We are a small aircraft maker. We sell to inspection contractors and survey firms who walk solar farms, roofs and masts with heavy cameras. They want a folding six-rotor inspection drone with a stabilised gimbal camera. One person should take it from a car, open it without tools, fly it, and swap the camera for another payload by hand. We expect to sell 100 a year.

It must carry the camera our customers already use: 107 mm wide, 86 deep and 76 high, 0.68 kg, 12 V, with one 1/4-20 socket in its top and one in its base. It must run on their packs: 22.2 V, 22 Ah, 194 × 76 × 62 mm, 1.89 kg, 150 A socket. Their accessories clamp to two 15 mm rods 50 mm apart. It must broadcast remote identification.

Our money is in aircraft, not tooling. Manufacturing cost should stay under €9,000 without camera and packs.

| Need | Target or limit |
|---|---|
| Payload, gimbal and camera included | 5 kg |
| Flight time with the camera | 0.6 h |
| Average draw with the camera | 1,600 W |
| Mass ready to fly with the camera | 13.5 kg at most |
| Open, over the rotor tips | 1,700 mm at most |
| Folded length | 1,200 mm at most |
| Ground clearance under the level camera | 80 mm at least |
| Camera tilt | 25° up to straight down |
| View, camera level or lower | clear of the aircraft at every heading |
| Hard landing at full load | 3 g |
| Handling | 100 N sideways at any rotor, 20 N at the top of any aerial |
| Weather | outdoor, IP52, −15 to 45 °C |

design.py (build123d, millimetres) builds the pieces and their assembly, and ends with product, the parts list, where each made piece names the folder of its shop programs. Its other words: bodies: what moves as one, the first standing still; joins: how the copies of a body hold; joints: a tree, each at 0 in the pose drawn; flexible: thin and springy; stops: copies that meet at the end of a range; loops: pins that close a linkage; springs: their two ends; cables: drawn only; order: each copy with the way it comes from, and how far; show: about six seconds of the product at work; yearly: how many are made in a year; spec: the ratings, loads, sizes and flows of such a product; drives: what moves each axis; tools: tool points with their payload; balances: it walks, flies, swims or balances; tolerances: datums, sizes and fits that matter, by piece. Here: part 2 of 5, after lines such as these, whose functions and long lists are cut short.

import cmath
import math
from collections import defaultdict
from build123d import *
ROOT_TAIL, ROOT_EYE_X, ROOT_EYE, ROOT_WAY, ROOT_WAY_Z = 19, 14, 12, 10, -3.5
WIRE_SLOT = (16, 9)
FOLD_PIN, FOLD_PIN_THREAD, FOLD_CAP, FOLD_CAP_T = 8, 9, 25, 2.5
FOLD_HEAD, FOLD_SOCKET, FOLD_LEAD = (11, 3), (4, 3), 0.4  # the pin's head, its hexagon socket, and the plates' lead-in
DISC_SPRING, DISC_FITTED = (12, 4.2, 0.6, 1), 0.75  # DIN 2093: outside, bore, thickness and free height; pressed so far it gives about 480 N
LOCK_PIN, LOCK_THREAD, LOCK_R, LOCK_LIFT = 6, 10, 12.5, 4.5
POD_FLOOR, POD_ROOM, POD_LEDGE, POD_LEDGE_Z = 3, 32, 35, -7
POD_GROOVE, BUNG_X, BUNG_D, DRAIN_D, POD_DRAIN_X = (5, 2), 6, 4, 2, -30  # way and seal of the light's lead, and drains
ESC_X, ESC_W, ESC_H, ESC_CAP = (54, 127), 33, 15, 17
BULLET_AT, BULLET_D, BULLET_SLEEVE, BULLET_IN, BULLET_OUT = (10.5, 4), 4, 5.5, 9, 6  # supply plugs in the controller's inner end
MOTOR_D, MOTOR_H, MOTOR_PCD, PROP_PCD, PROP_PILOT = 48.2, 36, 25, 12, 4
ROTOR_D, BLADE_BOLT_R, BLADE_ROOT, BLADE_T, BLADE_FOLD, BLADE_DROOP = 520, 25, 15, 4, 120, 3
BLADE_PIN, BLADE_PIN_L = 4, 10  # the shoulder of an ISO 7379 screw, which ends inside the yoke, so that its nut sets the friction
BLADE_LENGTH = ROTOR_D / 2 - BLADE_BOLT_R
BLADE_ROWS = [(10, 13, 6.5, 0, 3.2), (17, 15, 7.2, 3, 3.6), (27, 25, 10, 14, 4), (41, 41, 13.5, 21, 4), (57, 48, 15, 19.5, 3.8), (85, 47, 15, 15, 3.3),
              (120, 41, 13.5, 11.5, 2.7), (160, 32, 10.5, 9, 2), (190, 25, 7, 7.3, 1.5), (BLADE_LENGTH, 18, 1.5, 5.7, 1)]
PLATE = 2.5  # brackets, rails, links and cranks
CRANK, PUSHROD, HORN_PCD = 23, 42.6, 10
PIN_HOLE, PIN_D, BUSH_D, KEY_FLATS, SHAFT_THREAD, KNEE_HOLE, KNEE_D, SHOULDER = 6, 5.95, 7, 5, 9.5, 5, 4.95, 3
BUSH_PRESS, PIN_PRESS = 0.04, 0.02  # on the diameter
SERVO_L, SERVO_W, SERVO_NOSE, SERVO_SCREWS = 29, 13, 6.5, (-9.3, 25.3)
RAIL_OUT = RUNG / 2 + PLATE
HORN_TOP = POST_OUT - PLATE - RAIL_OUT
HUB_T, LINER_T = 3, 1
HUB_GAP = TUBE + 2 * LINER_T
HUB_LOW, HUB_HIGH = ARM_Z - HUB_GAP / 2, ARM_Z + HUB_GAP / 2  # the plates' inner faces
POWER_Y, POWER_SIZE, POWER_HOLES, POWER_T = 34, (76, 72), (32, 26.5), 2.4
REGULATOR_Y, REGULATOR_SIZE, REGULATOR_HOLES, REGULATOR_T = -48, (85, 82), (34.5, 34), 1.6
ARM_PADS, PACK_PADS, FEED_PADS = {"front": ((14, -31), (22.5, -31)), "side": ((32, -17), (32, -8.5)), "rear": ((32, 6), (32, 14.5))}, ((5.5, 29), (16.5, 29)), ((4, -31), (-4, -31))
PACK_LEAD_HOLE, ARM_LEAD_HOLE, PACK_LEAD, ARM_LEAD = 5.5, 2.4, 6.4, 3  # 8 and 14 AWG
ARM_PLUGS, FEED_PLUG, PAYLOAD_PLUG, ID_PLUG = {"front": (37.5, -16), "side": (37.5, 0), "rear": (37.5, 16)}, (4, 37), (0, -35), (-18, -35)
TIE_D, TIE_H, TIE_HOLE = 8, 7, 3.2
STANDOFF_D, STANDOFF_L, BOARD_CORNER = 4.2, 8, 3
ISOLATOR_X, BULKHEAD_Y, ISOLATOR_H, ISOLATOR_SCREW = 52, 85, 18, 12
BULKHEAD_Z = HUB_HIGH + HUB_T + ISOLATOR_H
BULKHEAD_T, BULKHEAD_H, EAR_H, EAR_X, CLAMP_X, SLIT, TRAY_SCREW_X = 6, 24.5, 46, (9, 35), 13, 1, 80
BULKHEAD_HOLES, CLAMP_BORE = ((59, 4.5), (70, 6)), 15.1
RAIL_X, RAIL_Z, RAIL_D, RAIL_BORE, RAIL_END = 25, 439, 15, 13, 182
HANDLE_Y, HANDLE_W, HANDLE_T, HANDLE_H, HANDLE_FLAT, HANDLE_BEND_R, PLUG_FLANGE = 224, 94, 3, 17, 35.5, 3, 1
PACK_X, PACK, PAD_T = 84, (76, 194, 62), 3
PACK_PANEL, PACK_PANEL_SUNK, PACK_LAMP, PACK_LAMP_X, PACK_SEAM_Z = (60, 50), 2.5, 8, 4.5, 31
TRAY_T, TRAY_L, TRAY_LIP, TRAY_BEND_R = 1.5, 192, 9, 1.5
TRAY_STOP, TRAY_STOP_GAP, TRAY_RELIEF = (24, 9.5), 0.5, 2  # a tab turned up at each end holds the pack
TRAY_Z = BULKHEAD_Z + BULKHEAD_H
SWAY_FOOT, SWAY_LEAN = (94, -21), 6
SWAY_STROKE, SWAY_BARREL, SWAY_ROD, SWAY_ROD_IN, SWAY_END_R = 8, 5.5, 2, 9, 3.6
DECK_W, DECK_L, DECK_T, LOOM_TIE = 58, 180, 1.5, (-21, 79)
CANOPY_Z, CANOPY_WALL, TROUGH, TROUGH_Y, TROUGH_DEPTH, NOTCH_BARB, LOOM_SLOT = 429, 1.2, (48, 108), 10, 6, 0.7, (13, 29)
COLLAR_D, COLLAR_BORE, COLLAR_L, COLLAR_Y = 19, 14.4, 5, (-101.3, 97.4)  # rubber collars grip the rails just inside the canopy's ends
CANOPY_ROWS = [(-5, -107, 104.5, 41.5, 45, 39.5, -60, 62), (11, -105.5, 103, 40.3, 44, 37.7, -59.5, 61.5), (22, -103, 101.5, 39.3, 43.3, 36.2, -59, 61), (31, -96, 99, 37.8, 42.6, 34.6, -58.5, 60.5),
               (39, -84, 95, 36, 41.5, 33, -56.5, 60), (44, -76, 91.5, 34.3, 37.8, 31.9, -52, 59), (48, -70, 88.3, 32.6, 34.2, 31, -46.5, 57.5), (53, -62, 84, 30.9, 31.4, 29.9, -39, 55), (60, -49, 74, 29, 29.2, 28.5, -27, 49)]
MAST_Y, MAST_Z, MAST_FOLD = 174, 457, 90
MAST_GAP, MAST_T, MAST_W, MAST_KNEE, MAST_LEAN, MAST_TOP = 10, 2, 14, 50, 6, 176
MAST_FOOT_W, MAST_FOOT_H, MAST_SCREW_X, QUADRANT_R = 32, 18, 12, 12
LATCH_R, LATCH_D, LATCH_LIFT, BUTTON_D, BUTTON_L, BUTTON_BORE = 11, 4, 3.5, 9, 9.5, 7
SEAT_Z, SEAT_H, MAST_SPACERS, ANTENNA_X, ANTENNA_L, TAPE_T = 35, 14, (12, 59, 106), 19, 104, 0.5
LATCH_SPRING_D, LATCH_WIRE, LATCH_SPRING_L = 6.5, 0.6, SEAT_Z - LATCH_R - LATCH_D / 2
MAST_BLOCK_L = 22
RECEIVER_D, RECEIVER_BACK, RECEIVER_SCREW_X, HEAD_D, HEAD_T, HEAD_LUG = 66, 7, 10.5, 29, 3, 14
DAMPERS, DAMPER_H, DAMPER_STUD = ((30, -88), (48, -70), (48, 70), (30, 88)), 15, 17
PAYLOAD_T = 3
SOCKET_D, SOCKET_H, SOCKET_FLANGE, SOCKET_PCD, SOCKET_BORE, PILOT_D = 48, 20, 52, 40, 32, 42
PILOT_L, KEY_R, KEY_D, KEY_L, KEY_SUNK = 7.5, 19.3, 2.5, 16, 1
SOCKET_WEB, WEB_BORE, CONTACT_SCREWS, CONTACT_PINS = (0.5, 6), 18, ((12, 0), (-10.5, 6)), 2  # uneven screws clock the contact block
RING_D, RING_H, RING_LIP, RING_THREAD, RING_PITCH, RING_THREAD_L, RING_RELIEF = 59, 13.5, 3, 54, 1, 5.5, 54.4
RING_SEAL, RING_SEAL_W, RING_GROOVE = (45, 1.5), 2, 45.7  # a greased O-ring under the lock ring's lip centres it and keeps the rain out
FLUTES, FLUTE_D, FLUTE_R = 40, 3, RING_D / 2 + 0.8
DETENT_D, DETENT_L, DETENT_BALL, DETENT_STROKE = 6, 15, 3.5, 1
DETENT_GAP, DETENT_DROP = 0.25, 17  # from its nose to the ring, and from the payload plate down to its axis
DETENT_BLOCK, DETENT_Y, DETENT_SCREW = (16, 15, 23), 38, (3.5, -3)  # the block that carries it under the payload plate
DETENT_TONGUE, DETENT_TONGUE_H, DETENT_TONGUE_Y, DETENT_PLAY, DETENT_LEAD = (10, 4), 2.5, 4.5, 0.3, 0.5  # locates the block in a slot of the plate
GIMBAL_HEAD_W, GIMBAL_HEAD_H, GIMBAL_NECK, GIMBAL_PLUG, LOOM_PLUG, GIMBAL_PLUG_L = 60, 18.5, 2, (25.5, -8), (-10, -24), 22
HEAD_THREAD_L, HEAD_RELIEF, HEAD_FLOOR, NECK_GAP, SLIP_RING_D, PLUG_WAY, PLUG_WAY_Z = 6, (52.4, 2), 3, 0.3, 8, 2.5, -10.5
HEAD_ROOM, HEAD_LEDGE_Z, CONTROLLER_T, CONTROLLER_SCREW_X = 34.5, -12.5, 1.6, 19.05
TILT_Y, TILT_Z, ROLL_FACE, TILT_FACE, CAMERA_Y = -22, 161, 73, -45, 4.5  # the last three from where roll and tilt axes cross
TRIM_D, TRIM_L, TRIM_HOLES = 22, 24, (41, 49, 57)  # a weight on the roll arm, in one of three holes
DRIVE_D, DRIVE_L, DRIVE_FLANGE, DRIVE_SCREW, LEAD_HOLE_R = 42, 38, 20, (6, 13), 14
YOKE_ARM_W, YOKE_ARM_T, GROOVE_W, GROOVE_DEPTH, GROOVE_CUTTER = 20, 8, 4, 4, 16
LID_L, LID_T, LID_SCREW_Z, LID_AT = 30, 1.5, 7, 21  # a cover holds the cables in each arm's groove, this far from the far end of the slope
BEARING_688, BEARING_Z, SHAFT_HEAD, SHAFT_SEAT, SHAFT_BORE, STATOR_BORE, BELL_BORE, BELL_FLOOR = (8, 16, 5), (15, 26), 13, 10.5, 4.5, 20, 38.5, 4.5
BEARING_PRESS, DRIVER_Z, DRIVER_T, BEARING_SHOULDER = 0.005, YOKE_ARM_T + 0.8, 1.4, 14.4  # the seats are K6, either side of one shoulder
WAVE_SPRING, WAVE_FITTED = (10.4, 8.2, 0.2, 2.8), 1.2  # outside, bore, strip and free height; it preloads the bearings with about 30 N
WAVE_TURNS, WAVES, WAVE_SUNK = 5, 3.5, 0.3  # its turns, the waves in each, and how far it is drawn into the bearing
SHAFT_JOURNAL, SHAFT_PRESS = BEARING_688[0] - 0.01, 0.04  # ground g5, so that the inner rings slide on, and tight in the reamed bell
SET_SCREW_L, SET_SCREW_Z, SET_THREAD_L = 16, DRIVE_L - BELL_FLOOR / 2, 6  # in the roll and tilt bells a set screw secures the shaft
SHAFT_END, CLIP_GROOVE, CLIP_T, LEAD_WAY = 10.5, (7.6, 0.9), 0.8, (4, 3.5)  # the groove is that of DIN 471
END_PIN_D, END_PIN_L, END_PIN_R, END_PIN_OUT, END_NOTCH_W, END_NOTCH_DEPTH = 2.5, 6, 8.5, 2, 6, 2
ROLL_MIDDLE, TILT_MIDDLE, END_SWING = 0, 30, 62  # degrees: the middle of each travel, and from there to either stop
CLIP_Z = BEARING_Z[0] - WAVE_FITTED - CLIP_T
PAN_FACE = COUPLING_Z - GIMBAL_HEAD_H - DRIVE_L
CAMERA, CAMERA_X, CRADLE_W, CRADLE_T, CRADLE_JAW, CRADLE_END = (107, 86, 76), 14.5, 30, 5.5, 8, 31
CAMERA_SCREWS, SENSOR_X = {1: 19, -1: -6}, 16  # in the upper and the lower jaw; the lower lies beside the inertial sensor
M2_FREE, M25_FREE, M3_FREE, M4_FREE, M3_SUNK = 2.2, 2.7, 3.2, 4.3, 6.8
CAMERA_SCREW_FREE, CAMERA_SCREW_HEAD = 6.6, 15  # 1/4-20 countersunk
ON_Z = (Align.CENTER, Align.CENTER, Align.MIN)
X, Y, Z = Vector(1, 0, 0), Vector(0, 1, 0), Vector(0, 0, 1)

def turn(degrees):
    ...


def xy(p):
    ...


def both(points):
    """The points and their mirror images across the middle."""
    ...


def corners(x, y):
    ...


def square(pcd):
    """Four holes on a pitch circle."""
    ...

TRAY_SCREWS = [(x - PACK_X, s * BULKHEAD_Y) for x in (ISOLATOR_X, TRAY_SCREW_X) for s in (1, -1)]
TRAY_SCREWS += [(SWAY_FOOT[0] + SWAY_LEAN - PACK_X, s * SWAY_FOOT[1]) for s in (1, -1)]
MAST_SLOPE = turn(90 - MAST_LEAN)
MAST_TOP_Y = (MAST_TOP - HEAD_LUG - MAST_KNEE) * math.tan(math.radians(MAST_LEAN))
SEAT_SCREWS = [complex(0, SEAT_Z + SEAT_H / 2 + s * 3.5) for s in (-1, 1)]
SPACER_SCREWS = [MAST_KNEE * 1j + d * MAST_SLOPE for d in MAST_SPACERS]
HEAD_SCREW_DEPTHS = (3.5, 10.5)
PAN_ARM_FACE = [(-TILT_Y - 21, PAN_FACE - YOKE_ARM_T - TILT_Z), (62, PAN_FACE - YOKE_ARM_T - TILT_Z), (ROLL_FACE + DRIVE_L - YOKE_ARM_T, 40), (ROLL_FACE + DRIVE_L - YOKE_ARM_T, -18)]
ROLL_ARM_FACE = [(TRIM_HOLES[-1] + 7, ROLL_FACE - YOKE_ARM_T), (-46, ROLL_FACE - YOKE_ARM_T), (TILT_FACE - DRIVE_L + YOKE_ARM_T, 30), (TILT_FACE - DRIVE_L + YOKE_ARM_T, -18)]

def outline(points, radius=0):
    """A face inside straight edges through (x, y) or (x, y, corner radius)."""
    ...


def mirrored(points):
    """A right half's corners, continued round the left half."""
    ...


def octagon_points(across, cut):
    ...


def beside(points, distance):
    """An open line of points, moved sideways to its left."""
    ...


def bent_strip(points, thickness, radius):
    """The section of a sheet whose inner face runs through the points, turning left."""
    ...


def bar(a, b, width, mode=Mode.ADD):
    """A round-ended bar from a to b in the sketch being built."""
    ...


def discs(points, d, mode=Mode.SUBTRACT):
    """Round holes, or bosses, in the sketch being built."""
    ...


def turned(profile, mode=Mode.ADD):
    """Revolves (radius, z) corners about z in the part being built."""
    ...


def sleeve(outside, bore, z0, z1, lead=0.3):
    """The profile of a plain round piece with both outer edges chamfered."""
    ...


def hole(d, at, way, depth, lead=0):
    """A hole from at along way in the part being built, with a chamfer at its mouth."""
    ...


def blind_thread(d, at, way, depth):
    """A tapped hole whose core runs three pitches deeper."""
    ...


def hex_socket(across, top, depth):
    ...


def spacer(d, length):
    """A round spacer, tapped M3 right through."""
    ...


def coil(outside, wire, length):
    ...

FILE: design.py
def make_fold_pin():
    r, end, (head, h), (across, depth) = FOLD_PIN / 2 - 0.015, HUB_GAP + 2 * HUB_T - 0.4, FOLD_HEAD, FOLD_SOCKET
    with BuildPart() as pin:  # shorter than the stack, so that the cap's disc spring squeezes the liners onto the root
        turned([(0, -h), (head / 2 - 0.3, -h), (head / 2, 0.3 - h), (head / 2, 0), (r, 0), (r, end - 0.6), (r - 0.6, end), (0, end)])
        blind_thread(4, (0, 0, end), -Z, FOLD_PIN_THREAD)
        hex_socket(across, depth - h, depth)
        hole(across + 0.1, (0, 0, -h), Z, depth + 2)
    return pin.part


def make_fold_cap():
    r = FOLD_CAP / 2
    with BuildPart() as cap:
        turned([(M4_FREE / 2, 0), (r, 0), (r, FOLD_CAP_T - 1.3), (r - 3, FOLD_CAP_T), (M4_FREE / 2, FOLD_CAP_T)])
    return cap.part


def circuit_board(size, holes, thickness, lead_holes=()):
    with BuildPart() as board:
        with BuildSketch():
            RectangleRounded(*size, BOARD_CORNER)
            discs(corners(*holes), M3_FREE)
            for pads, d in lead_holes:
                discs(both(pads), d)
        extrude(amount=thickness)
    return board.part


def make_power_board():
    return circuit_board(POWER_SIZE, POWER_HOLES, POWER_T, [(PACK_PADS, PACK_LEAD_HOLE), (FEED_PADS[:1], ARM_LEAD_HOLE), *((pads, ARM_LEAD_HOLE) for pads in ARM_PADS.values())])


def make_regulator_board():
    return circuit_board(REGULATOR_SIZE, REGULATOR_HOLES, REGULATOR_T, [([FEED_PLUG], ARM_LEAD_HOLE)])


# ---- Deck pieces
def make_bulkhead():
    (inner, outer), rail, h = EAR_X, RAIL_Z - BULKHEAD_Z, BULKHEAD_T / 2
    with BuildPart() as bulkhead:
        with BuildSketch():
            add(outline(mirrored([(65, 0, 6), (90, BULKHEAD_H - 4, 2), (90, BULKHEAD_H), (outer, BULKHEAD_H, 3.5), (outer, EAR_H, 8), (inner, EAR_H), (inner, BULKHEAD_H, 3.5)])))
            discs(both([(RAIL_X, rail)]), CLAMP_BORE)
            for x, d in BULKHEAD_HOLES:
                discs(both([(x, 15)]), d)
            for s in (1, -1):
                bar((s * 10, 11), (s * 39, 11), 12, Mode.SUBTRACT)
        extrude(amount=h, both=True)
        with Locations((0, rail)):
            Box(2 * RAIL_X, SLIT, BULKHEAD_T, mode=Mode.SUBTRACT)
        for s in (1, -1):
            hole(M3_FREE, (s * CLAMP_X, EAR_H, 0), -Y, EAR_H - rail)
            blind_thread(3, (s * CLAMP_X, rail, 0), -Y, 10.5)
            hole(M3_FREE, (s * ISOLATOR_X, BULKHEAD_H, 0), -Y, BULKHEAD_H)
            blind_thread(3, (s * TRAY_SCREW_X, BULKHEAD_H, 0), -Y, 6)
    return bulkhead.part


def tray_windows():
    return [Pos(0, s * 52) * outline(corners(20, 22)[:2] + corners(20, 22)[:1:-1], 6) for s in (1, -1)]


def tray_line():
    """The underside of a tray, from lip to lip."""
    y = TRAY_L / 2 - TRAY_T
    return mirrored([(y, TRAY_T - TRAY_LIP), (y, 0)])


def tray_stop_line():
    """The top of a tray, from stop to stop."""
    y = PACK[1] / 2 + TRAY_STOP_GAP
    return [(-y, TRAY_STOP[1]), (-y, TRAY_T), (y, TRAY_T), (y, TRAY_STOP[1])]


def make_battery_tray():
    with BuildPart() as tray:
        extrude(Plane.YZ * bent_strip(tray_line(), TRAY_T, TRAY_BEND_R), PACK[0] / 2, both=True)
        with Locations((0, TRAY_L / 2), (0, -TRAY_L / 2)):
            Box(TRAY_STOP[0] + 2 * TRAY_RELIEF, 4 * (TRAY_T + TRAY_BEND_R), 2 * TRAY_LIP, mode=Mode.SUBTRACT)
        extrude(Plane.YZ * bent_strip(tray_stop_line(), TRAY_T, TRAY_BEND_R), TRAY_STOP[0] / 2, both=True)
        with BuildSketch():
            add(tray_windows())
            discs(TRAY_SCREWS, M3_FREE + 0.2, Mode.ADD)
        extrude(amount=TRAY_T, mode=Mode.SUBTRACT)
    return tray.part


def make_battery_pad():
    with BuildPart() as pad:
        with BuildSketch():
            RectangleRounded(PACK[0] - 4, 2 * BULKHEAD_Y - 10, 4)
            add(tray_windows(), mode=Mode.SUBTRACT)
            discs(TRAY_SCREWS[-2:], 8)
        extrude(amount=PAD_T)
    return pad.part


def round_tube(length):
    with BuildPart() as tube:
        with BuildSketch():
            Circle(RAIL_D / 2)
            Circle(RAIL_BORE / 2, mode=Mode.SUBTRACT)
        extrude(amount=length / 2 - PLUG_FLANGE, both=True)
    return tube.part


def make_rail_tube():
    return round_tube(2 * RAIL_END)


def make_handle_tube():
    return round_tube(HANDLE_W)


def make_rail_collar():
    return coil(COLLAR_D, (COLLAR_D - COLLAR_BORE) / 2, COLLAR_L)


def make_tube_plug():
    r, flange = RAIL_BORE / 2 - 0.15, RAIL_D / 2 - 0.1
    with BuildPart() as plug:
        turned([(1.5, -12), (r - 0.5, -12), (r, -11.5), (r, -PLUG_FLANGE), (flange, -PLUG_FLANGE), (flange, 0), (1.5, 0)])
    return plug.part


def handle_line():
    """The inner face of a handle bracket, from the end of the rails outward."""
    w, tip = HANDLE_W / 2, HANDLE_Y - RAIL_END + HANDLE_H / 2
    return [(-w, tip), (-w, HANDLE_T + w - HANDLE_FLAT), (-HANDLE_FLAT, HANDLE_T), (HANDLE_FLAT, HANDLE_T), (w, HANDLE_T + w - HANDLE_FLAT), (w, tip)]


HANDLE_WING_HOLES = ((HANDLE_Y - RAIL_END, M3_FREE + 0.2), (28, 7))  # from the rails' end, diameter


def handle_plate_holes():
    with BuildSketch() as holes:
        SlotOverall(15, 5.5)
        discs(both([(MAST_SCREW_X, 0), (RAIL_X, 0)]), M3_FREE + 0.2, Mode.ADD)
    return holes.sketch


def make_handle_bracket():
    h, tip = HANDLE_H / 2, handle_line()[0][1]
    with BuildPart() as bracket:
        extrude(bent_strip(handle_line(), HANDLE_T, HANDLE_BEND_R), h, both=True)
        extrude(Plane.YZ * outline([(-1, -h), (tip, -h, h), (tip, h, h), (-1, h)]), HANDLE_W, both=True, mode=Mode.INTERSECT)
        extrude(Plane.XZ * handle_plate_holes(), -HANDLE_T, mode=Mode.SUBTRACT)
        for y, d in HANDLE_WING_HOLES:
            hole(d, (-HANDLE_W, y, 0), X, 2 * HANDLE_W)
    return bracket.part


def make_avionics_deck():
    with BuildPart() as deck:
        with BuildSketch():
            RectangleRounded(DECK_W, DECK_L, 8)
            discs(corners(CLAMP_X, BULKHEAD_Y), M3_FREE + 0.2)
            discs([LOOM_TIE], TIE_HOLE)
            for y in (-72, -2):
                bar((-12, y), (12, y), 12, Mode.SUBTRACT)
        extrude(amount=DECK_T)
    return deck.part


def canopy_row(z):
    """The canopy's sizes at any height, on curves through the rows that never overshoot them."""
    rates = [[(v - u) / (b[0] - a[0]) for u, v in zip(a, b)] for a, b in zip(CANOPY_ROWS, CANOPY_ROWS[1:])]
    slopes = [rates[0], *([2 * p * q / (p + q) for p, q in zip(a, b)] for a, b in zip(rates, rates[1:])), rates[-1]]
    k = sum(z > row[0] for row in CANOPY_ROWS[1:-1])
    h = CANOPY_ROWS[k + 1][0] - CANOPY_ROWS[k][0]
    t = (z - CANOPY_ROWS[k][0]) / h
    return [(1 + 2 * t) * (1 - t) ** 2 * a + t * (1 - t) ** 2 * h * p + t * t * (3 - 2 * t) * b + t * t * (t - 1) * h * q for a, b, p, q in zip(*CANOPY_ROWS[k:k + 2], *slopes[k:k + 2])][1:]


def canopy_plan(z):
    """One level of the canopy: square ends, two shoulders a side, and a waist for the battery straps."""
    nose, tail, end, shoulder, waist, front, rear = canopy_row(z)
    half = [(0.45 * end, nose + 0.2), (end - 9, nose + 0.9), (end - 2.6, nose + 4), (end, nose + 12), (shoulder, front), (waist + 0.4, 0.2 * front - 7),
            (waist + 0.4, 0.2 * rear + 8), (shoulder - 0.5, rear), (end - 2, tail - 12), (end - 4.6, tail - 4), (end - 11, tail - 0.9), (0.4 * end, tail - 0.2)]
    return [complex(*p) for p in ((0, nose), *half, (0, tail), *((-x, y) for x, y in half[::-1]))]


def canopy_level(z, wall):
    plan, points = canopy_plan(z), []
    for k, (p, above) in enumerate(zip(plan, canopy_plan(z + 1))):
        along = sum((b - a) / abs(b - a) ** 2 for a, b in ((plan[k - 1], p), (p, plan[(k + 1) % len(plan)])))
        inward = 1j * along / abs(along)
        points.append(Vector(*xy(p + inward * wall * math.hypot(1, ((above - p) / inward).real)), z))
    steps = [0, 14, 27, 35, 44, 66, 100, 140, 174, 196, 205, 213, 226, 240]
    return Wire([Edge.make_spline(points, periodic=True, parameters=steps + [480 - s for s in steps[-2::-1]])])


def canopy_body(wall=0.0):
    """The canopy as a solid, with the skirt that is trimmed off; with wall, the room inside it."""
    skirt, top, (w, length), levels = CANOPY_ROWS[0][0], CANOPY_ROWS[-1][0] - wall, TROUGH, 16
    trough = [(Pos(0, TROUGH_Y, z) * outline(mirrored([(w / 2 + grow, -length / 2 - grow - 4 * floor), (w / 2 - 3 + grow, length / 2 + grow)]), 9 + grow)).outer_wire()
              for z, grow, floor in ((top - TROUGH_DEPTH, wall / 2 - 4, -1), (top + 1, wall / 2, 0))]
    return Solid.make_loft([canopy_level(skirt + (top - skirt) * k / levels, wall) for k in range(levels + 1)]) - Solid.make_loft(trough)


def make_canopy():
    with BuildPart() as canopy:
        add(canopy_body())
        split(bisect_by=Plane.XY)
        add(canopy_body(CANOPY_WALL), mode=Mode.SUBTRACT)
        with BuildSketch(Plane.XZ):  # keyholes whose outer cheeks, which can spring aside, snap over the rails
            discs(both([(RAIL_X, RAIL_Z - CANOPY_Z)]), RAIL_D + 0.2, Mode.ADD)
            with Locations(*both([(RAIL_X - NOTCH_BARB / 2, 0)])):
                Rectangle(RAIL_D + 0.2 - NOTCH_BARB, 2 * (RAIL_Z - CANOPY_Z))
        extrude(amount=RAIL_END, both=True, mode=Mode.SUBTRACT)
        with BuildSketch(Plane.XZ):  # lets the mast's loom in at the tail
            bar((0, 0), (0, LOOM_SLOT[1]), LOOM_SLOT[0])
        extrude(amount=-RAIL_END, mode=Mode.SUBTRACT)
    return canopy.part

# ---- Mast pieces. Flat ones are drawn with x aft and y up.
def make_mast_foot():
    h, back, r, n = MAST_W / 2, RAIL_END - MAST_Y, QUADRANT_R, LATCH_D / 2 + 0.05
    with BuildPart() as foot:
        extrude(outline([(-r, -h), (-r, -h - MAST_FOOT_H), (back, -h - MAST_FOOT_H), (back, -h)]), MAST_FOOT_W / 2, both=True)
        with BuildSketch():
            add(outline([(-r, -h), (r, -h), (r, r, r), (-r, r, r)]))
            for way in (turn(90), turn(90 - MAST_FOLD)):  # notches for upright and folded
                bar(xy((LATCH_R + 0.05) * way), xy((r + n) * way), 2 * n, Mode.SUBTRACT)
        extrude(amount=MAST_GAP / 2 - 0.2, both=True)
        hole(PIN_HOLE, (0, 0, MAST_GAP / 2 - 0.2), -Z, MAST_GAP, lead=0.3)
        for s in (1, -1):
            blind_thread(3, (back, RAIL_Z - MAST_Z, s * MAST_SCREW_X), -X, 8)
    return foot.part


def make_mast_plate():
    h, lug = MAST_W / 2, MAST_TOP - HEAD_LUG
    with BuildPart() as plate:
        with BuildSketch():
            add(outline([(-h, -h), (h, -h, h + 0.3), (h, MAST_KNEE, 30), (MAST_TOP_Y + h, lug, 30), (MAST_TOP_Y + h, MAST_TOP), (MAST_TOP_Y - h, MAST_TOP), (MAST_TOP_Y - h, lug, 30), (-h, MAST_KNEE, 30)]))
            bar((0, LATCH_R), (0, LATCH_R + LATCH_LIFT - 0.1), LATCH_D + 0.2, Mode.SUBTRACT)
            discs([(0, 0), *map(xy, SEAT_SCREWS + SPACER_SCREWS), *((MAST_TOP_Y, MAST_TOP - d) for d in HEAD_SCREW_DEPTHS)], M3_FREE)
            for a, b in zip(SPACER_SCREWS, SPACER_SCREWS[1:]):
                bar(xy(a + 10 * MAST_SLOPE), xy(b - 10 * MAST_SLOPE), 6, Mode.SUBTRACT)
        extrude(amount=MAST_T)
    return plate.part


def make_mast_spacer():
    return spacer(PIN_D, MAST_GAP)


def make_mast_block():
    with BuildPart() as block:
        with BuildSketch():
            RectangleRounded(MAST_BLOCK_L, MAST_W - 2, 2)
            discs([(0, 0)], 3)
        extrude(amount=MAST_GAP)
    return block.part


def make_spring_seat():
    with BuildPart() as seat:
        Box(MAST_GAP, MAST_W - 2, SEAT_H, align=ON_Z)
        Cylinder(2.4, 14, rotation=(180, 0, 0), align=ON_Z)  # guides the latch spring
        for p in SEAT_SCREWS:
            hole(3, (MAST_GAP / 2, 0, p.imag - SEAT_Z), -X, MAST_GAP)
    return seat.part


def make_latch_spring():
    return coil(LATCH_SPRING_D, LATCH_WIRE, LATCH_SPRING_L)


def make_latch_button():
    with BuildPart() as button:
        turned(sleeve(BUTTON_D, 0, 0, BUTTON_L, 0.5))
        hole(LATCH_D - PIN_PRESS, (0, 0, 0), Z, BUTTON_BORE)
    return button.part


def make_mast_head():
    with BuildPart() as head:
        with Locations((0, RECEIVER_BACK)):
            Cylinder(HEAD_D / 2, HEAD_T, align=ON_Z)
        with Locations((0, 0, -HEAD_LUG)):
            Box(MAST_GAP, MAST_W - 2, HEAD_LUG, align=ON_Z)
        for d in HEAD_SCREW_DEPTHS:
            hole(3, (MAST_GAP / 2, 0, -d), -X, MAST_GAP)
        for s in (1, -1):
            hole(M25_FREE, (s * RECEIVER_SCREW_X, RECEIVER_BACK, 0), Z, HEAD_T)
    return head.part


def make_antenna_carrier():
    half, rise = (MAST_SPACERS[2] - MAST_SPACERS[0]) / 2, ANTENNA_X - TAPE_T - MAST_GAP / 2 - MAST_T
    with BuildPart() as carrier:
        with BuildSketch(Plane.XY.offset(5.5)):
            SlotCenterToCenter(2 * half, 9)
        extrude(amount=rise - 7)
        for s in (1, -1):
            with Locations((s * half, 0)):
                Cylinder(4.5, rise, align=ON_Z)
            hole(M3_FREE + 0.2, (s * half, 0, 0), Z, rise)
            hole(6.2, (s * half, 0, rise), -Z, rise - 4)
    return carrier.part


# ---- Payload mount
def make_payload_plate():
    with BuildPart() as plate:
        with BuildSketch():
            add(outline(mirrored([(34, -97, 6), (59, -71, 7), (34, -22, 30), (34, 22, 30), (59, 71, 7), (34, 97, 6)])))
            for s in (1, -1):
                add(outline(mirrored([(17, s * 90), (22, s * 80), (3, s * 50)]), 2.5), mode=Mode.SUBTRACT)
                for t in (1, -1):
                    add(outline([(t * 9, s * 42), (t * 30, s * 75), (t * 41, s * 60), (t * 24, s * 29), (t * 9, s * 32)], 3), mode=Mode.SUBTRACT)
            discs([(0, 0)], SOCKET_BORE - 8)
            discs(both(DAMPERS) + square(SOCKET_PCD), M3_FREE + 0.2)
            with Locations((0, DETENT_Y)):
                discs(both([DETENT_SCREW]), M3_FREE + 0.2)
            with Locations((0, DETENT_Y + DETENT_TONGUE_Y)):
                SlotOverall(*(size + DETENT_PLAY for size in DETENT_TONGUE), mode=Mode.SUBTRACT)
        extrude(amount=PAYLOAD_T)
    return plate.part


def make_coupling_socket():
    r, f, p, b, (web_low, web_high) = SOCKET_D / 2, SOCKET_FLANGE / 2, PILOT_D / 2 - 0.03, SOCKET_BORE / 2, SOCKET_WEB
    g, (low, high) = RING_GROOVE / 2, (1.5 * RING_LIP + s * RING_SEAL_W / 2 for s in (-1, 1))
    with BuildPart() as socket:
        turned([(b + 0.4, -PILOT_L), (p - 0.5, -PILOT_L), (p, 0.5 - PILOT_L), (p, 0), (f, 0), (f, RING_LIP), (r, RING_LIP), (r, low), (g, low), (g, high), (r, high), (r, SOCKET_H - 0.5), (r - 0.5, SOCKET_H),
                (b, SOCKET_H), (b, web_high), (WEB_BORE / 2, web_high), (WEB_BORE / 2, web_low), (b, web_low), (b, 0.4 - PILOT_L)])
        for x, y in square(SOCKET_PCD):
            blind_thread(3, (x, y, SOCKET_H), -Z, 8)
        for x, y in CONTACT_SCREWS:
            hole(3, (x, y, web_low), Z, web_high - web_low)
        with BuildSketch(Plane.XY.offset(-PILOT_L)):  # the key's slot
            bar((0, b - KEY_D), (0, p + KEY_D), KEY_D + 0.1)
        extrude(amount=PILOT_L - KEY_SUNK / 2, mode=Mode.SUBTRACT)
    return socket.part


def make_lock_ring():
    r, t, lip, top = RING_D / 2, RING_THREAD / 2, SOCKET_D / 2 + 0.15, 2 * RING_LIP
    with BuildPart() as ring:
        turned([(t, -RING_THREAD_L), (RING_RELIEF / 2, -RING_THREAD_L), (RING_RELIEF / 2, top - RING_H), (r - 0.5, top - RING_H), (r, top - RING_H + 0.5), (r, top - 0.5), (r - 0.5, top), (lip, top), (lip, RING_LIP + 0.4), (lip + 0.4, RING_LIP),
                (RING_RELIEF / 2, RING_LIP), (RING_RELIEF / 2, 0), (t, 0)])
        with BuildSketch(Plane.XY.offset(top)), PolarLocations(FLUTE_R, FLUTES):  # grip flutes
            Circle(FLUTE_D / 2)
        extrude(amount=-RING_H, mode=Mode.SUBTRACT)
    return ring.part


def make_detent_block():
    """Its origin lies in the face that seats under the payload plate."""
    w, length, h = DETENT_BLOCK
    with BuildPart() as block:
        with BuildSketch():
            RectangleRounded(w, length, 3)
        extrude(amount=-h)
        with BuildSketch(), Locations((0, DETENT_TONGUE_Y)):
            SlotOverall(*DETENT_TONGUE)
        extrude(amount=DETENT_TONGUE_H)
        chamfer(block.edges().group_by(Axis.Z)[-1], DETENT_LEAD)
        for x, y in both([DETENT_SCREW]):
            blind_thread(3, (x, y, 0), -Z, 8)
        hole(DETENT_D, (0, length / 2, -DETENT_DROP), -Y, length)
    return block.part


# ---- Gimbal. The three drives share their pieces, drawn from the back of the carrier toward the bell.
def drive_screws():
    return corners(*DRIVE_SCREW)


def end_pin_at(middle):
    """The stop pin's place in a bell, across from the set screw, for a travel with this middle."""
    return xy(-END_PIN_R * turn(-middle))


def end_notch_line():
    """The middle of the stop pin's notch in a carrier, across from the motor's leads."""
    half = END_SWING - 2 * math.degrees(math.asin((END_NOTCH_W - END_PIN_D) / 4 / END_PIN_R))
    return Edge.make_three_point_arc(*(xy(END_PIN_R * turn(a - 90)) for a in (-half, 0, half)))


def make_gimbal_head():
    t, relief, shoulder, low = RING_THREAD / 2, HEAD_RELIEF[0] / 2, -HEAD_THREAD_L - HEAD_RELIEF[1], -GIMBAL_HEAD_H
    with BuildPart() as head:
        turned([(0, 0), (t - 0.7, 0), (t, -0.7), (t, -HEAD_THREAD_L), (relief, -HEAD_THREAD_L), (relief, shoulder), (0, shoulder)])
        extrude(Plane.XY.offset(low + GIMBAL_NECK) * outline(octagon_points(GIMBAL_HEAD_W, 17.5), 3), shoulder - low - GIMBAL_NECK)
        with Locations((0, 0, low + NECK_GAP)):
            Cylinder(DRIVE_D / 2, GIMBAL_NECK - NECK_GAP, align=ON_Z)
        with BuildSketch(Plane.XY.offset(low + NECK_GAP)):  # this tongue alone seats, in the slot of the pan carrier
            Circle(DRIVE_D / 2)
            Rectangle(YOKE_ARM_W, DRIVE_D, mode=Mode.INTERSECT)
        extrude(amount=-YOKE_ARM_T - NECK_GAP)
        hole(PILOT_D, (0, 0, 0), -Z, -HEAD_LEDGE_Z, lead=0.4)
        hole(HEAD_ROOM, (0, 0, 0), -Z, GIMBAL_HEAD_H - HEAD_FLOOR)
        hole(SLIP_RING_D, (0, 0, 0), -Z, GIMBAL_HEAD_H + YOKE_ARM_T)
        for x, y in drive_screws() + [(0, -7.5)]:
            hole(M3_FREE, (x, y, 0), -Z, GIMBAL_HEAD_H + YOKE_ARM_T)
        hole(KEY_D - PIN_PRESS, (0, KEY_R, 0), -Z, KEY_SUNK + KEY_L)
        for x, y in both([(CONTROLLER_SCREW_X, 0)]):
            hole(2, (x, y, 0), -Z, GIMBAL_HEAD_H)
        for x, y in both([GIMBAL_PLUG]) + [LOOM_PLUG]:  # M5 x 0.5, for circular connectors
            hole(5, (x, y, low + GIMBAL_NECK), Z, 4.5)
            hole(4.5, (x, y, low + GIMBAL_NECK), Z, 6)
        # the ways of their leads, potted with silicone after wiring
        hole(PLUG_WAY, (GIMBAL_HEAD_W / 2, GIMBAL_PLUG[1], PLUG_WAY_Z), -X, GIMBAL_HEAD_W)
        hole(PLUG_WAY, (LOOM_PLUG[0], -GIMBAL_HEAD_W / 2, PLUG_WAY_Z), Y, GIMBAL_HEAD_W / 2 + GIMBAL_PLUG[1])
    return head.part


def make_drive_carrier():
    r, seat, tube, lip = DRIVE_D / 2, (BEARING_688[1] - BEARING_PRESS) / 2, STATOR_BORE / 2 - 0.03, BEARING_Z[1] + BEARING_688[2]
    shoulder, (low, high), step = BEARING_SHOULDER / 2, (BEARING_Z[0] + BEARING_688[2], BEARING_Z[1]), DRIVER_Z + DRIVER_T
    end = lip + END_NOTCH_DEPTH
    with BuildPart() as carrier:
        turned([(9.5, 0), (r - 0.5, 0), (r, 0.5), (r, DRIVE_FLANGE - 0.3), (r - 0.3, DRIVE_FLANGE), (tube + 1, DRIVE_FLANGE), (tube + 1, DRIVE_FLANGE + 2), (tube, DRIVE_FLANGE + 2), (tube, end - 0.4),
                (tube - 0.4, end), (seat + 0.4, end), (seat, end - 0.4), (seat, high), (shoulder, high), (shoulder, low), (seat, low), (seat, BEARING_Z[0] - 0.6), (seat + 0.5, BEARING_Z[0] - 1.1), (seat + 0.5, step), (9.5, step)])
        Box(YOKE_ARM_W + 0.1, DRIVE_D + 2, YOKE_ARM_T, align=ON_Z, mode=Mode.SUBTRACT)
        for x, y in drive_screws():
            hole(3, (x, y, 0), Z, DRIVE_FLANGE)
        with BuildSketch(Plane.XY.offset(YOKE_ARM_T)):  # the way of the motor's leads
            bar((0, 0), (0, LEAD_HOLE_R), LEAD_WAY[0])
        extrude(amount=LEAD_WAY[1], mode=Mode.SUBTRACT)
        hole(M3_FREE, (0, LEAD_HOLE_R, 0), Z, DRIVE_FLANGE)
        with BuildSketch(Plane.XY.offset(lip)):  # the stop pin's notch
            SlotArc(end_notch_line(), END_NOTCH_W)
        extrude(amount=END_NOTCH_DEPTH, mode=Mode.SUBTRACT)
    return carrier.part


def drive_bell(skirt=0):
    """With a skirt, the arm lies in a slot across it."""
    r, b, rim, floor, end = DRIVE_D / 2, BELL_BORE / 2, DRIVE_FLANGE + 0.5, DRIVE_L - BELL_FLOOR, DRIVE_L + skirt
    with BuildPart() as bell:
        turned([(b + 0.3, rim), (r - 0.3, rim), (r, rim + 0.3), (r, end - 0.8), (r - 0.8, end), (SHAFT_SEAT / 2, end), (SHAFT_SEAT / 2, floor), (b, floor), (b, rim + 0.3)])
        if skirt:
            with Locations((0, 0, DRIVE_L)):
                Box(YOKE_ARM_W + 0.3, DRIVE_D + 2, skirt, align=ON_Z, mode=Mode.SUBTRACT)
        else:
            hole(2.5, (r, 0, SET_SCREW_Z), -X, r)
            hole(M25_FREE, (r, 0, SET_SCREW_Z), -X, r - SHAFT_SEAT / 2 - SET_THREAD_L)
            for middle in (ROLL_MIDDLE, TILT_MIDDLE):  # the stop pin takes one, and the arm covers both
                hole(END_PIN_D - PIN_PRESS, (*end_pin_at(middle), end), -Z, BELL_FLOOR)
        for x, y in drive_screws():
            hole(3, (x, y, floor), Z, BELL_FLOOR)
    return bell.part


def make_drive_bell():
    return drive_bell()


def make_pan_bell():
    return drive_bell(YOKE_ARM_T)


def make_drive_shaft():
    r, seat, head, b, clip, step = SHAFT_JOURNAL / 2, (SHAFT_SEAT + SHAFT_PRESS) / 2, SHAFT_HEAD / 2 - 0.03, SHAFT_BORE / 2, CLIP_Z + CLIP_GROOVE[1], BEARING_Z[1] + BEARING_688[2]
    groove, width = CLIP_GROOVE[0] / 2, CLIP_GROOVE[1]
    with BuildPart() as shaft:
        turned([(b, SHAFT_END), (r - 0.4, SHAFT_END), (r, SHAFT_END + 0.4), (r, clip - width), (groove, clip - width), (groove, clip), (r, clip), (r, step), (seat - 0.3, step), (seat, step + 0.3), (seat, DRIVE_L),
                (head, DRIVE_L), (head, DRIVE_L + 1.5), (head - 0.5, DRIVE_L + 2), (b, DRIVE_L + 2)])
    return shaft.part


def make_trim_weight():
    with BuildPart() as weight:
        turned(sleeve(TRIM_D, M3_FREE, 0, TRIM_L, 0.5))
    return weight.part


def groove_line(face, side, bell):
    """The middle of the disc that leaves the cable groove, from the bell's axis on; the metal lies to that side of the face."""
    line = beside(face, side * (GROOVE_DEPTH - GROOVE_CUTTER / 2))
    c, d = (complex(*p) for p in line[-2:])
    return [(bell, line[0][1]), *line[1:-1], xy(d + 16 * (c - d) / abs(c - d))]


def lid_plane(face, side):
    """The seat of an arm's cable cover, on its slope."""
    b, c = (complex(*p) for p in face[1:3])
    way = (b - c) / abs(b - c)
    return Plane(xy(c + LID_AT * way), x_dir=Z, z_dir=xy(side * 1j * way))


def lid_screws(seat, rise=0):
    return [seat * Pos(s * LID_SCREW_Z, 0, rise) for s in (1, -1)]


def make_cable_cover():
    with BuildPart() as cover:
        with BuildSketch():
            RectangleRounded(YOKE_ARM_W, LID_L, 1.5)
            discs(both([(LID_SCREW_Z, 0)]), M2_FREE)
        extrude(amount=LID_T)
    return cover.part


def gimbal_arm(face, side, bell_at, carrier_at, bell_way, carrier_way, trim_holes=()):
    """An arm from one drive's bell to the slot in the next drive's carrier."""
    outer = beside(face, side * YOKE_ARM_T)
    with BuildPart() as arm:
        extrude(outline([(*p, r) for p, r in zip(face + outer[::-1], (2, 6, 6, 0, 2, 12, 12, 0))]), YOKE_ARM_W / 2, both=True)
        with BuildSketch():
            line = groove_line(face, side, bell_at[0])
            for a, b in zip(line, line[1:]):
                bar(a, b, GROOVE_CUTTER)
        extrude(amount=GROOVE_W / 2, both=True, mode=Mode.SUBTRACT)
        hole(SHAFT_HEAD, bell_at, bell_way, YOKE_ARM_T, lead=0.4)
        for z, along in drive_screws():
            hole(M3_FREE, Vector(carrier_at) + Z * z + Y * along, carrier_way, YOKE_ARM_T)
        for place in lid_screws(lid_plane(face, side).location):
            blind_thread(2, place.position, -axis_of(place), 4.5)
        for x in trim_holes:
            hole(3, (x, bell_at[1], 0), bell_way, YOKE_ARM_T)
        for z, along in drive_screws():  # sunk heads leave the camera its room
            hole(M3_FREE, Vector(bell_at) + bell_way * YOKE_ARM_T + Z * z + X * along, -bell_way, YOKE_ARM_T, lead=(M3_SUNK - M3_FREE) / 2)
    return arm.part


def make_pan_arm():
    return gimbal_arm(PAN_ARM_FACE, 1, (-TILT_Y, PAN_FACE - TILT_Z), (ROLL_FACE + DRIVE_L, 0), -Y, -X)


def make_roll_arm():
    return gimbal_arm(ROLL_ARM_FACE, -1, (0, ROLL_FACE), (TILT_FACE - DRIVE_L, 0), -Y, X, TRIM_HOLES)


def make_camera_cradle():
    h, inner, boss = CAMERA[2] / 2 + 0.05, TILT_FACE + CRADLE_T, {s: x - 12 for s, x in CAMERA_SCREWS.items()}
    upper, lower = ([(x, s * y, r) for x, y, r in ((inner, h + 2, 4.2), (boss[s] - 6, h + 2, 6), (boss[s], h, 0), (CRADLE_END, h, 0), (CRADLE_END, h + CRADLE_JAW, 2), (TILT_FACE + 8, h + CRADLE_JAW, 3), (TILT_FACE, h, 3))]
                    for s in (1, -1))
    with BuildPart() as cradle:
        extrude(outline(upper + lower[::-1]), CRADLE_W / 2, both=True)
        hole(SHAFT_HEAD, (TILT_FACE, 0, 0), X, CRADLE_T, lead=0.4)
        for z, y in drive_screws():
            hole(M3_FREE, (inner, y, z), -X, CRADLE_T, lead=(M3_SUNK - M3_FREE) / 2)
        for s, x in CAMERA_SCREWS.items():
            hole(CAMERA_SCREW_FREE, (x, s * (h + CRADLE_JAW), -CAMERA_Y), -s * Y, CRADLE_JAW, lead=(CAMERA_SCREW_HEAD - CAMERA_SCREW_FREE) / 2)
    return cradle.part


# ---- Standard parts
def shank(d, length, top=0):
    return [(0, -length), (0.38 * d, -length), (d / 2, 0.12 * d - length), (d / 2, top)]


def button_head(d, z=0):
    r, h = {2.5: (2.35, 1.4), 3: (2.85, 1.65), 4: (3.8, 2.2)}[d]
    return [(r, z), (r, z + 0.15 * h), (0.85 * r, z + 0.5 * h), (0.45 * r, z + h), (0, z + h)]


def make_button_screw(d, length):
    with BuildPart() as screw:
        turned(shank(d, length) + button_head(d))
        hex_socket(0.62 * d, button_head(d)[-1][1], 0.35 * d)
    return screw.part


def make_cap_screw(d, length):
    r = {2: 1.9, 3: 2.75}[d]
    with BuildPart() as screw:
        turned(shank(d, length) + [(r, 0), (r, 0.9 * d), (r - 0.1 * d, d), (0, d)])
        hex_socket(0.8 * d, d, 0.5 * d)
    return screw.part


def make_countersunk_screw(d, length, head):
    with BuildPart() as screw:
        turned(shank(d, length, (d - head) / 2) + [(head / 2, 0), (0, 0)])
        hex_socket(0.64 * d, 0, 0.36 * d)
    return screw.part


def make_set_screw(d, length):
    with BuildPart() as screw:
        turned(shank(d, length) + [(0, 0)])
        hex_socket(0.52 * d, 0, 0.8 * d)
    return screw.part


def make_washer_head_screw():
    with BuildPart() as screw:
        turned(shank(3, 8) + [(4.75, 0), (4.75, 0.7)] + button_head(3, 0.7))
        hex_socket(2, 2.35, 1.1)
    return screw.part


def make_shoulder_screw():
    with BuildPart() as screw:
        turned(shank(3, PLATE) + [(KNEE_D / 2, 0), (KNEE_D / 2, SHOULDER), (4.5, SHOULDER), (4.5, SHOULDER + 0.7)] + button_head(3, SHOULDER + 0.7))
        hex_socket(2, SHOULDER + 2.35, 1.1)
    return screw.part


def make_blade_bolt():
    r = BLADE_PIN / 2 - 0.015
    with BuildPart() as bolt:
        turned(shank(3, BLADE_PIN_L + 7, -BLADE_PIN_L) + [(r, -BLADE_PIN_L), (r, 0), (3.5, 0), (3.5, 2.7), (3.2, 3), (0, 3)])
        hex_socket(2, 3, 1.8)
    return bolt.part


def make_disc_spring():
    outside, bore, t, h = DISC_SPRING
    with BuildPart() as spring:
        turned([(outside / 2, 0), (outside / 2, t), (bore / 2, h), (bore / 2, h - t)])
    return spring.part


def make_wave_spring():
    """One flat wire, wound so that its turns lie crest to crest."""
    outside, bore, t, _ = WAVE_SPRING
    pitch, turns = (WAVE_FITTED + WAVE_SUNK) / (WAVE_TURNS + 1), [k / (8 * WAVES) for k in range(round(8 * WAVES * WAVE_TURNS))]
    wire = [(turn(360 * u), pitch * u + (pitch - t - 0.02) * math.sin(math.pi * WAVES * u) ** 2) for u in turns]
    with BuildPart() as spring:
        edges = (Edge.make_spline([Vector(*xy(d / 2 * way), z) for way, z in wire]) for d in (bore, outside))
        add(Solid.extrude(Face.make_surface_from_curves(*edges), Z * t))
    return spring.part


def make_lock_nut():
    with BuildPart() as nut:
        with BuildSketch():
            RegularPolygon(2.75, 6, major_radius=False)
        extrude(amount=2.4)
        turned([(0, 2.4), (2.6, 2.4), (2.2, 4), (0, 4)])
        hole(3, (0, 0, 0), Z, 4)
    return nut.part


def make_ring(outside, bore, height):
    return coil(outside, (outside - bore) / 2, height)


def make_bearing_ring(outer):
    bore, outside, width = BEARING_688
    with BuildPart() as ring:
        add(make_ring(outside, 11, width) if outer else make_ring(10.6, bore, width))
        with Locations((0, 0, width / 2)):
            Torus((bore + outside) / 4, 1 if outer else 1.02, mode=Mode.ADD if outer else Mode.SUBTRACT)
    return ring.part


def make_dowel(d, length):
    with BuildPart() as dowel:
        turned(sleeve(d, 0, 0, length, 0.1 * d))
    return dowel.part


def make_circlip():
    with BuildPart() as clip:
        with BuildSketch():
            Circle(5.2)
            discs(both([(2, 5)]), 2.8, Mode.ADD)
            Circle(3.8, mode=Mode.SUBTRACT)
            Rectangle(1.4, 8, align=(Align.CENTER, Align.MIN), mode=Mode.SUBTRACT)
            discs(both([(2, 5)]), 1.2)
        extrude(amount=CLIP_T)
    return clip.part


def make_leg_bush():
    r = (BUSH_D + BUSH_PRESS) / 2
    with BuildPart() as bush:
        turned([(PIN_HOLE / 2, -2.4), (r, -2.4), (r, 0), (5.5, 0), (5.5, 0.5), (PIN_HOLE / 2, 0.5)])
    return bush.part


def make_grommet(d, panel):
    """For a hole of d; its flange lies on z = 0 and its lip catches behind the panel."""
    r = d / 2
    with BuildPart() as grommet:
        turned([(r - 0.9, -panel - 1), (r - 0.2, -panel - 1), (r + 0.5, -panel), (r, -panel), (r, 0), (r + 1, 0), (r + 1, 1, 0.4), (r - 0.9, 1, 0.4)])
    return grommet.part


def make_lead_seal(length, width, panel, leads):
    """A split rubber seal for a round or oval hole, with a tight way for each lead (place, diameter); its flange lies on z = 0."""
    with BuildPart() as seal:
        for grow, z0, z1 in ((1.4, 0, 2), (0, -panel, 0), (1, -panel - 1, -panel)):
            with BuildSketch(Plane.XY.offset(z0)):
                SlotOverall(length + grow, width + grow) if length > width else Circle((width + grow) / 2)
                for at, d in leads:
                    discs([at], d)
            extrude(amount=z1 - z0)
    return seal.part


def make_lead_bung():
    floor = POD_FLOOR - POD_GROOVE[1]
    with BuildPart() as bung:
        turned([(0, -floor - 1), (BUNG_D / 2 + 0.3, -floor - 1), (BUNG_D / 2 + 0.3, -floor), (BUNG_D / 2, -floor), (BUNG_D / 2, 0), (BUNG_D / 2 + 0.4, 0), (BUNG_D / 2 + 0.4, 0.5), (0, 0.5)])
        with BuildSketch(Plane.XY.offset(0.5)):
            bar((0, -0.45), (0, 0.45), 0.9)
        extrude(amount=-floor - 1.5, mode=Mode.SUBTRACT)
    return bung.part


def make_o_ring(bore, cord):
    with BuildPart() as ring:
        Torus((bore + cord) / 2, cord / 2)
    return ring.part


def make_slot_grommet(top=(WIRE_SLOT[0] + 2, WIRE_SLOT[1] + 2, 0.8)):
    length, width = WIRE_SLOT
    with BuildPart() as grommet:
        for *size, height in ((length + 0.2, width + 0.2, -2.2), top):
            with BuildSketch():
                SlotOverall(*size)
                SlotOverall(length - 1.2, width - 1.2, mode=Mode.SUBTRACT)
            extrude(amount=height)
    return grommet.part


def make_cable_tie():
    """A tie on a mount that snaps into a hole; the bundle runs along x."""
    r = TIE_HOLE / 2
    with BuildPart() as tie:
        Box(6, 10, TIE_H - TIE_D / 2 - 0.3, align=ON_Z)
        turned([(0, -4.5), (r - 0.6, -4.5), (r + 0.5, -DECK_T - 0.1), (r - 0.1, -DECK_T - 0.1), (r - 0.1, 0), (0, 0)])
        Box(2 * TIE_HOLE, 1.4, 4.5, align=(Align.CENTER, Align.CENTER, Align.MAX), mode=Mode.SUBTRACT)
        with BuildSketch(Plane.YZ), Locations((0, TIE_H)):
            Circle(TIE_D / 2 + 1)
            Circle(TIE_D / 2, mode=Mode.SUBTRACT)
        extrude(amount=1.25, both=True)
    return tie.part


def make_eye_grommet():
    r = ROOT_EYE / 2
    with BuildPart() as grommet:
        turned([(r - 0.7, -4), (r - 0.3, -4), (r + 0.1, -3), (r + 0.1, 0), (r + 1, 0), (r + 1, 0.8, 0.3), (r - 0.7, 0.8, 0.3)])
    return grommet.part


# ---- Bought units
def make_motor_base():
    with BuildPart() as base:
        turned([(7.5, 0), (22.5, 0), (22.5, 4), (23.6, 5), (23.6, 8.8), (21.5, 8.8), (21.5, 6.5), (9, 6.5), (9, 28), (7.5, 28), (7.5, 23), (6.5, 23), (6.5, 8), (7.5, 8)])
        with BuildSketch(), PolarLocations(21.5, 8):  # cooling inlets
            Rectangle(9, 10, rotation=20)
        extrude(amount=4, mode=Mode.SUBTRACT)
        for x, y in square(MOTOR_PCD):
            hole(3, (x, y, 0), Z, 6.5)
    return base.part


def wound_core(bore, outside, teeth, z0, z1):
    """A toothed stator core."""
    with BuildPart() as core:
        with BuildSketch(Plane.XY.offset(z0)):
            Circle(outside / 2)
            with PolarLocations(outside / 2, teeth):
                Rectangle((outside - bore) * 0.7, 1.2, mode=Mode.SUBTRACT)
            Circle(bore / 2, mode=Mode.SUBTRACT)
        extrude(amount=z1 - z0)
    return core.part


def make_motor_stator():
    return wound_core(18, 41.8, 18, 11, 26)


def make_motor_bell():
    r = MOTOR_D / 2
    ribs = [p for k in range(6) for p in ((r, 15 + 2 * k), (r - 0.6, 15.5 + 2 * k), (r, 16 + 2 * k))]
    with BuildPart() as bell:
        turned([(22.9, 9.4), (r, 9.4), *ribs, (r, 27.5), (22.9, 27.5)])
        with BuildSketch(Plane.XY.offset(11)), PolarLocations(22.2, 22):  # magnets
            Rectangle(1.9, 4.8)
        extrude(amount=15)
    return bell.part


def make_motor_cap():
    r, pilot = MOTOR_D / 2, PROP_PILOT / 2 - 0.02
    with BuildPart() as cap:
        turned([(0, 1.5), (4.2, 1.5), (4.2, 2.95), (2.97, 2.95), (2.97, 28.05), (4.2, 28.05), (4.2, 29), (10.5, 29), (12, 32), (21, 27.5), (r, 27.5), (r, 28.3), (20, 32.5), (12, 35), (9, MOTOR_H), (pilot, MOTOR_H),
                (pilot, MOTOR_H + 6), (0, MOTOR_H + 6)])
        with BuildSketch(Plane.XY.offset(27.5)), PolarLocations(0, 9):  # fan windows
            add(outline([(13, -2), (22, -5.6), (22, 5.6), (13, 2)], 1.5))
        extrude(amount=9, mode=Mode.SUBTRACT)
        for x, y in square(PROP_PCD):
            hole(3, (x, y, MOTOR_H), -Z, 7)
    return cap.part


def make_blade(sense):
    """A folding carbon blade that points along x from its bolt; sense 1 turns anticlockwise."""
    sections = []
    for x, chord, lead, pitch, thick in BLADE_ROWS:
        camber = 0.035 * chord * min(pitch / 6, 1)
        upper, lower = ([complex(lead - t * chord, camber * 4 * t * (1 - t) - camber * 0.6 + s * thick * f / 2) * turn(pitch) for t, f in ((0, 0.12), (0.06, 0.6), (0.3, 1), (0.65, 0.72), (1, 0.14))] for s in (1, -1))
        upper, lower = ([Vector(x, sense * p.real, p.imag - BLADE_DROOP * (x / BLADE_LENGTH) ** 2) for p in skin] for skin in (upper, lower))
        sections.append(Wire([Edge.make_spline(upper), Edge.make_line(upper[-1], lower[-1]), Edge.make_spline(lower[::-1]), Edge.make_line(lower[0], upper[0])]))
    r = BLADE_ROOT / 2
    with BuildPart() as blade:
        add(Solid.make_loft(sections))
        extrude(outline([(-r, -r, r), (13, -r), (13, r), (-r, r, r)]), BLADE_T / 2, both=True)
        hole(BLADE_PIN + 0.05, (0, 0, BLADE_T / 2), -Z, BLADE_T)
    return blade.part

def make_speed_controller():
    (x0, x1), w = ESC_X, ESC_W / 2
    with BuildPart() as esc:
        extrude(Plane.YZ.offset(x0) * outline(mirrored([(w, 0), (w, ESC_H - 4, 1), (w - 7, ESC_H, 2)])), x1 - x0)
        with Locations(*((x0 + ESC_CAP + 2, y, ESC_H - 2) for y in (-7.5, -2.5, 2.5, 7.5))):  # fins
            Box(x1 - x0 - ESC_CAP - 6, 2.6, 3, align=(Align.MIN, Align.CENTER, Align.MIN), mode=Mode.SUBTRACT)
        with Locations((x0, 0, ESC_H - 0.8)):  # its inner end is stepped
            Box(ESC_CAP, ESC_W, 1, align=(Align.MIN, Align.CENTER, Align.MIN), mode=Mode.SUBTRACT)
        for y, z in both([BULLET_AT]):  # sockets
            hole(BULLET_D, (x0, y, z), X, BULLET_IN)
        with Locations(Plane((x0, 0, 9), z_dir=-X)):  # capacitor
            Cylinder(5, 10, align=ON_Z)
    return esc.part


def make_servo_case():
    """Drawn from the face of the rail that its lugs lie on, about the output shaft."""
    middle = SERVO_L / 2 - SERVO_NOSE
    with BuildPart() as case:
        with BuildSketch(Plane.XY.offset(-2 * RAIL_OUT - 0.3)), Locations((middle, 0)):
            RectangleRounded(SERVO_L, SERVO_W, 1.5)
        extrude(amount=28)
        with BuildSketch():
            with Locations((middle, 0)):
                SlotOverall(SERVO_L + 10.4, SERVO_W - 5)
            discs([(x, 0) for x in SERVO_SCREWS], M2_FREE)
        extrude(amount=2)
        hole(5.05, (0, 0, 2), Z, 6)
    return case.part


def make_servo_horn():
    top = HORN_TOP
    with BuildPart() as horn:
        turned([(0, 2.05), (2.5, 2.05), (2.5, top - 4.3), (3.5, top - 4.3), (3.5, top - 3), (7, top - 3), (7, top), (1.7, top), (1.7, top + 2), (0, top + 2)])
        for x, y in both([(HORN_PCD / 2, 0)]):
            hole(2, (x, y, top), -Z, 3)
    return horn.part


def make_pushrod():
    with BuildPart() as rod:
        with BuildSketch():
            discs([(0, 0), (PUSHROD, 0)], 8, Mode.ADD)
            bar((3, 0), (11, 0), 4)
            bar((PUSHROD - 11, 0), (PUSHROD - 3, 0), 4)
            discs([(0, 0), (PUSHROD, 0)], KNEE_HOLE)
        extrude(amount=1.35, both=True)
        with Locations(Plane((PUSHROD / 2, 0, 0), z_dir=X)):
            Cylinder(1.25, PUSHROD - 20)
    return rod.part


def make_plunger_body():
    with BuildPart() as body:
        turned(sleeve(LOCK_THREAD, LOCK_PIN, -7, HUB_T))
        with BuildSketch():
            RegularPolygon(6, 6, major_radius=False, rotation=30)
            Circle(LOCK_PIN / 2, mode=Mode.SUBTRACT)
        extrude(amount=-2.5)
    return body.part


def make_plunger_pin():
    r, tip = LOCK_PIN / 2 - 0.02, HUB_T + LINER_T + 4
    with BuildPart() as pin:
        turned([(0, -13), (5.5, -13), (5.5, -11.5), (3.8, -9.5), (4.8, -7), (r, -7), (r, tip - 0.6), (r - 0.6, tip), (0, tip)])
    return pin.part


def make_wire_rope_isolator():
    rope, r = 1.2, ISOLATOR_H / 2 - 2.5
    with BuildPart() as isolator:
        Box(10, 2 * ISOLATOR_SCREW + 7, 5, align=ON_Z)
        with Locations((0, 0, ISOLATOR_H - 5)):
            Box(10, 16, 5, align=ON_Z)
        for y in (-5, 5):
            with BuildSketch(Plane.XZ.offset(y)) as loop, Locations((0, ISOLATOR_H / 2)):
                SlotOverall(40, 2 * r)
            path = loop.sketch.face().outer_wire()
            isolator.pending_faces.clear()
            sweep(Face(Wire.make_circle(rope, Plane(path @ 0, z_dir=path % 0))), path)
        for s in (1, -1):
            hole(M3_FREE, (0, s * ISOLATOR_SCREW, 0), Z, 5)
        hole(3, (0, 0, ISOLATOR_H), -Z, 5)
    return isolator.part


SWAY_H = TRAY_Z - HUB_HIGH - HUB_T
SWAY_LOW, SWAY_HIGH = Vector(0, 0, 6), Vector(SWAY_LEAN, 0, SWAY_H - 9)  # the ball ends
SWAY_WAY, SWAY_MOUTH = (SWAY_HIGH - SWAY_LOW).normalized(), SWAY_END_R + SWAY_STROKE / 2


def make_sway_link():
    """The damper's barrel, with the ball end that is screwed under the tray."""
    mouth = SWAY_LOW + SWAY_WAY * SWAY_MOUTH
    with BuildPart() as link:
        with Locations(Plane(mouth, z_dir=SWAY_WAY)):
            Cylinder(SWAY_BARREL / 2, (SWAY_HIGH - mouth).length, align=ON_Z)
        with Locations(SWAY_HIGH):
            Sphere(SWAY_END_R)
        with Locations(SWAY_HIGH + Z * 2):
            Cylinder(2.75, 7, align=ON_Z)
        hole(SWAY_ROD, mouth, SWAY_WAY, SWAY_ROD_IN + SWAY_STROKE / 2 + 1)
        hole(3, (SWAY_LEAN, 0, SWAY_H), -Z, 5.5)
    return link.part


def make_sway_link_rod():
    """The rod that slides in the barrel, with the ball end that is screwed into the hub."""
    with BuildPart() as rod:
        turned([(0, -HUB_T), (1.5, -HUB_T), (1.5, 0), (3, 0), (3, 2), (1.5, 2), (1.5, 5), (0, 5)])
        with Locations(SWAY_LOW):
            Sphere(SWAY_END_R)
        with Locations(Plane(SWAY_LOW, z_dir=SWAY_WAY)):
            Cylinder(SWAY_ROD / 2 - 0.02, SWAY_MOUTH + SWAY_ROD_IN, align=ON_Z)
    return rod.part


def make_ring_detent():
    """A ball plunger with its nose at z = 0."""
    with BuildPart() as body:
        turned(sleeve(DETENT_D, 0, 0, DETENT_L, 0.6))
        hole(DETENT_BALL, (0, 0, 0), Z, DETENT_BALL + DETENT_STROKE)
        hex_socket(DETENT_D / 2, DETENT_L, 2.5)
    return body.part


def make_ring_detent_ball():
    with BuildPart() as ball:
        Sphere(DETENT_BALL / 2)
    return ball.part


def make_damper():
    with BuildPart() as damper:
        turned(shank(3, DAMPER_H + DAMPER_STUD, -DAMPER_H) + [(8, -DAMPER_H), (8, 3 - DAMPER_H), (4.5, 7 - DAMPER_H), (4.5, -7), (8, -3), (8, 0), (1.5, 0), (1.5, HUB_T), (0, HUB_T)])
    return damper.part


def pack_panel():
    """Four shallow arcs with round corners."""
    (w, h), crown = (side / 2 for side in PACK_PANEL), 3
    with BuildSketch() as panel:
        with BuildLine():
            for s in (1, -1):
                ThreePointArc((crown - w, s * (h - crown)), (0, s * h), (w - crown, s * (h - crown)))
                ThreePointArc((s * (w - crown), crown - h), (s * w, 0), (s * (w - crown), h - crown))
        make_face()
        fillet(panel.vertices(), 11)
    return panel.sketch


def make_pack_panel():
    with BuildPart() as panel:
        extrude(pack_panel(), 0.5)
    return panel.part
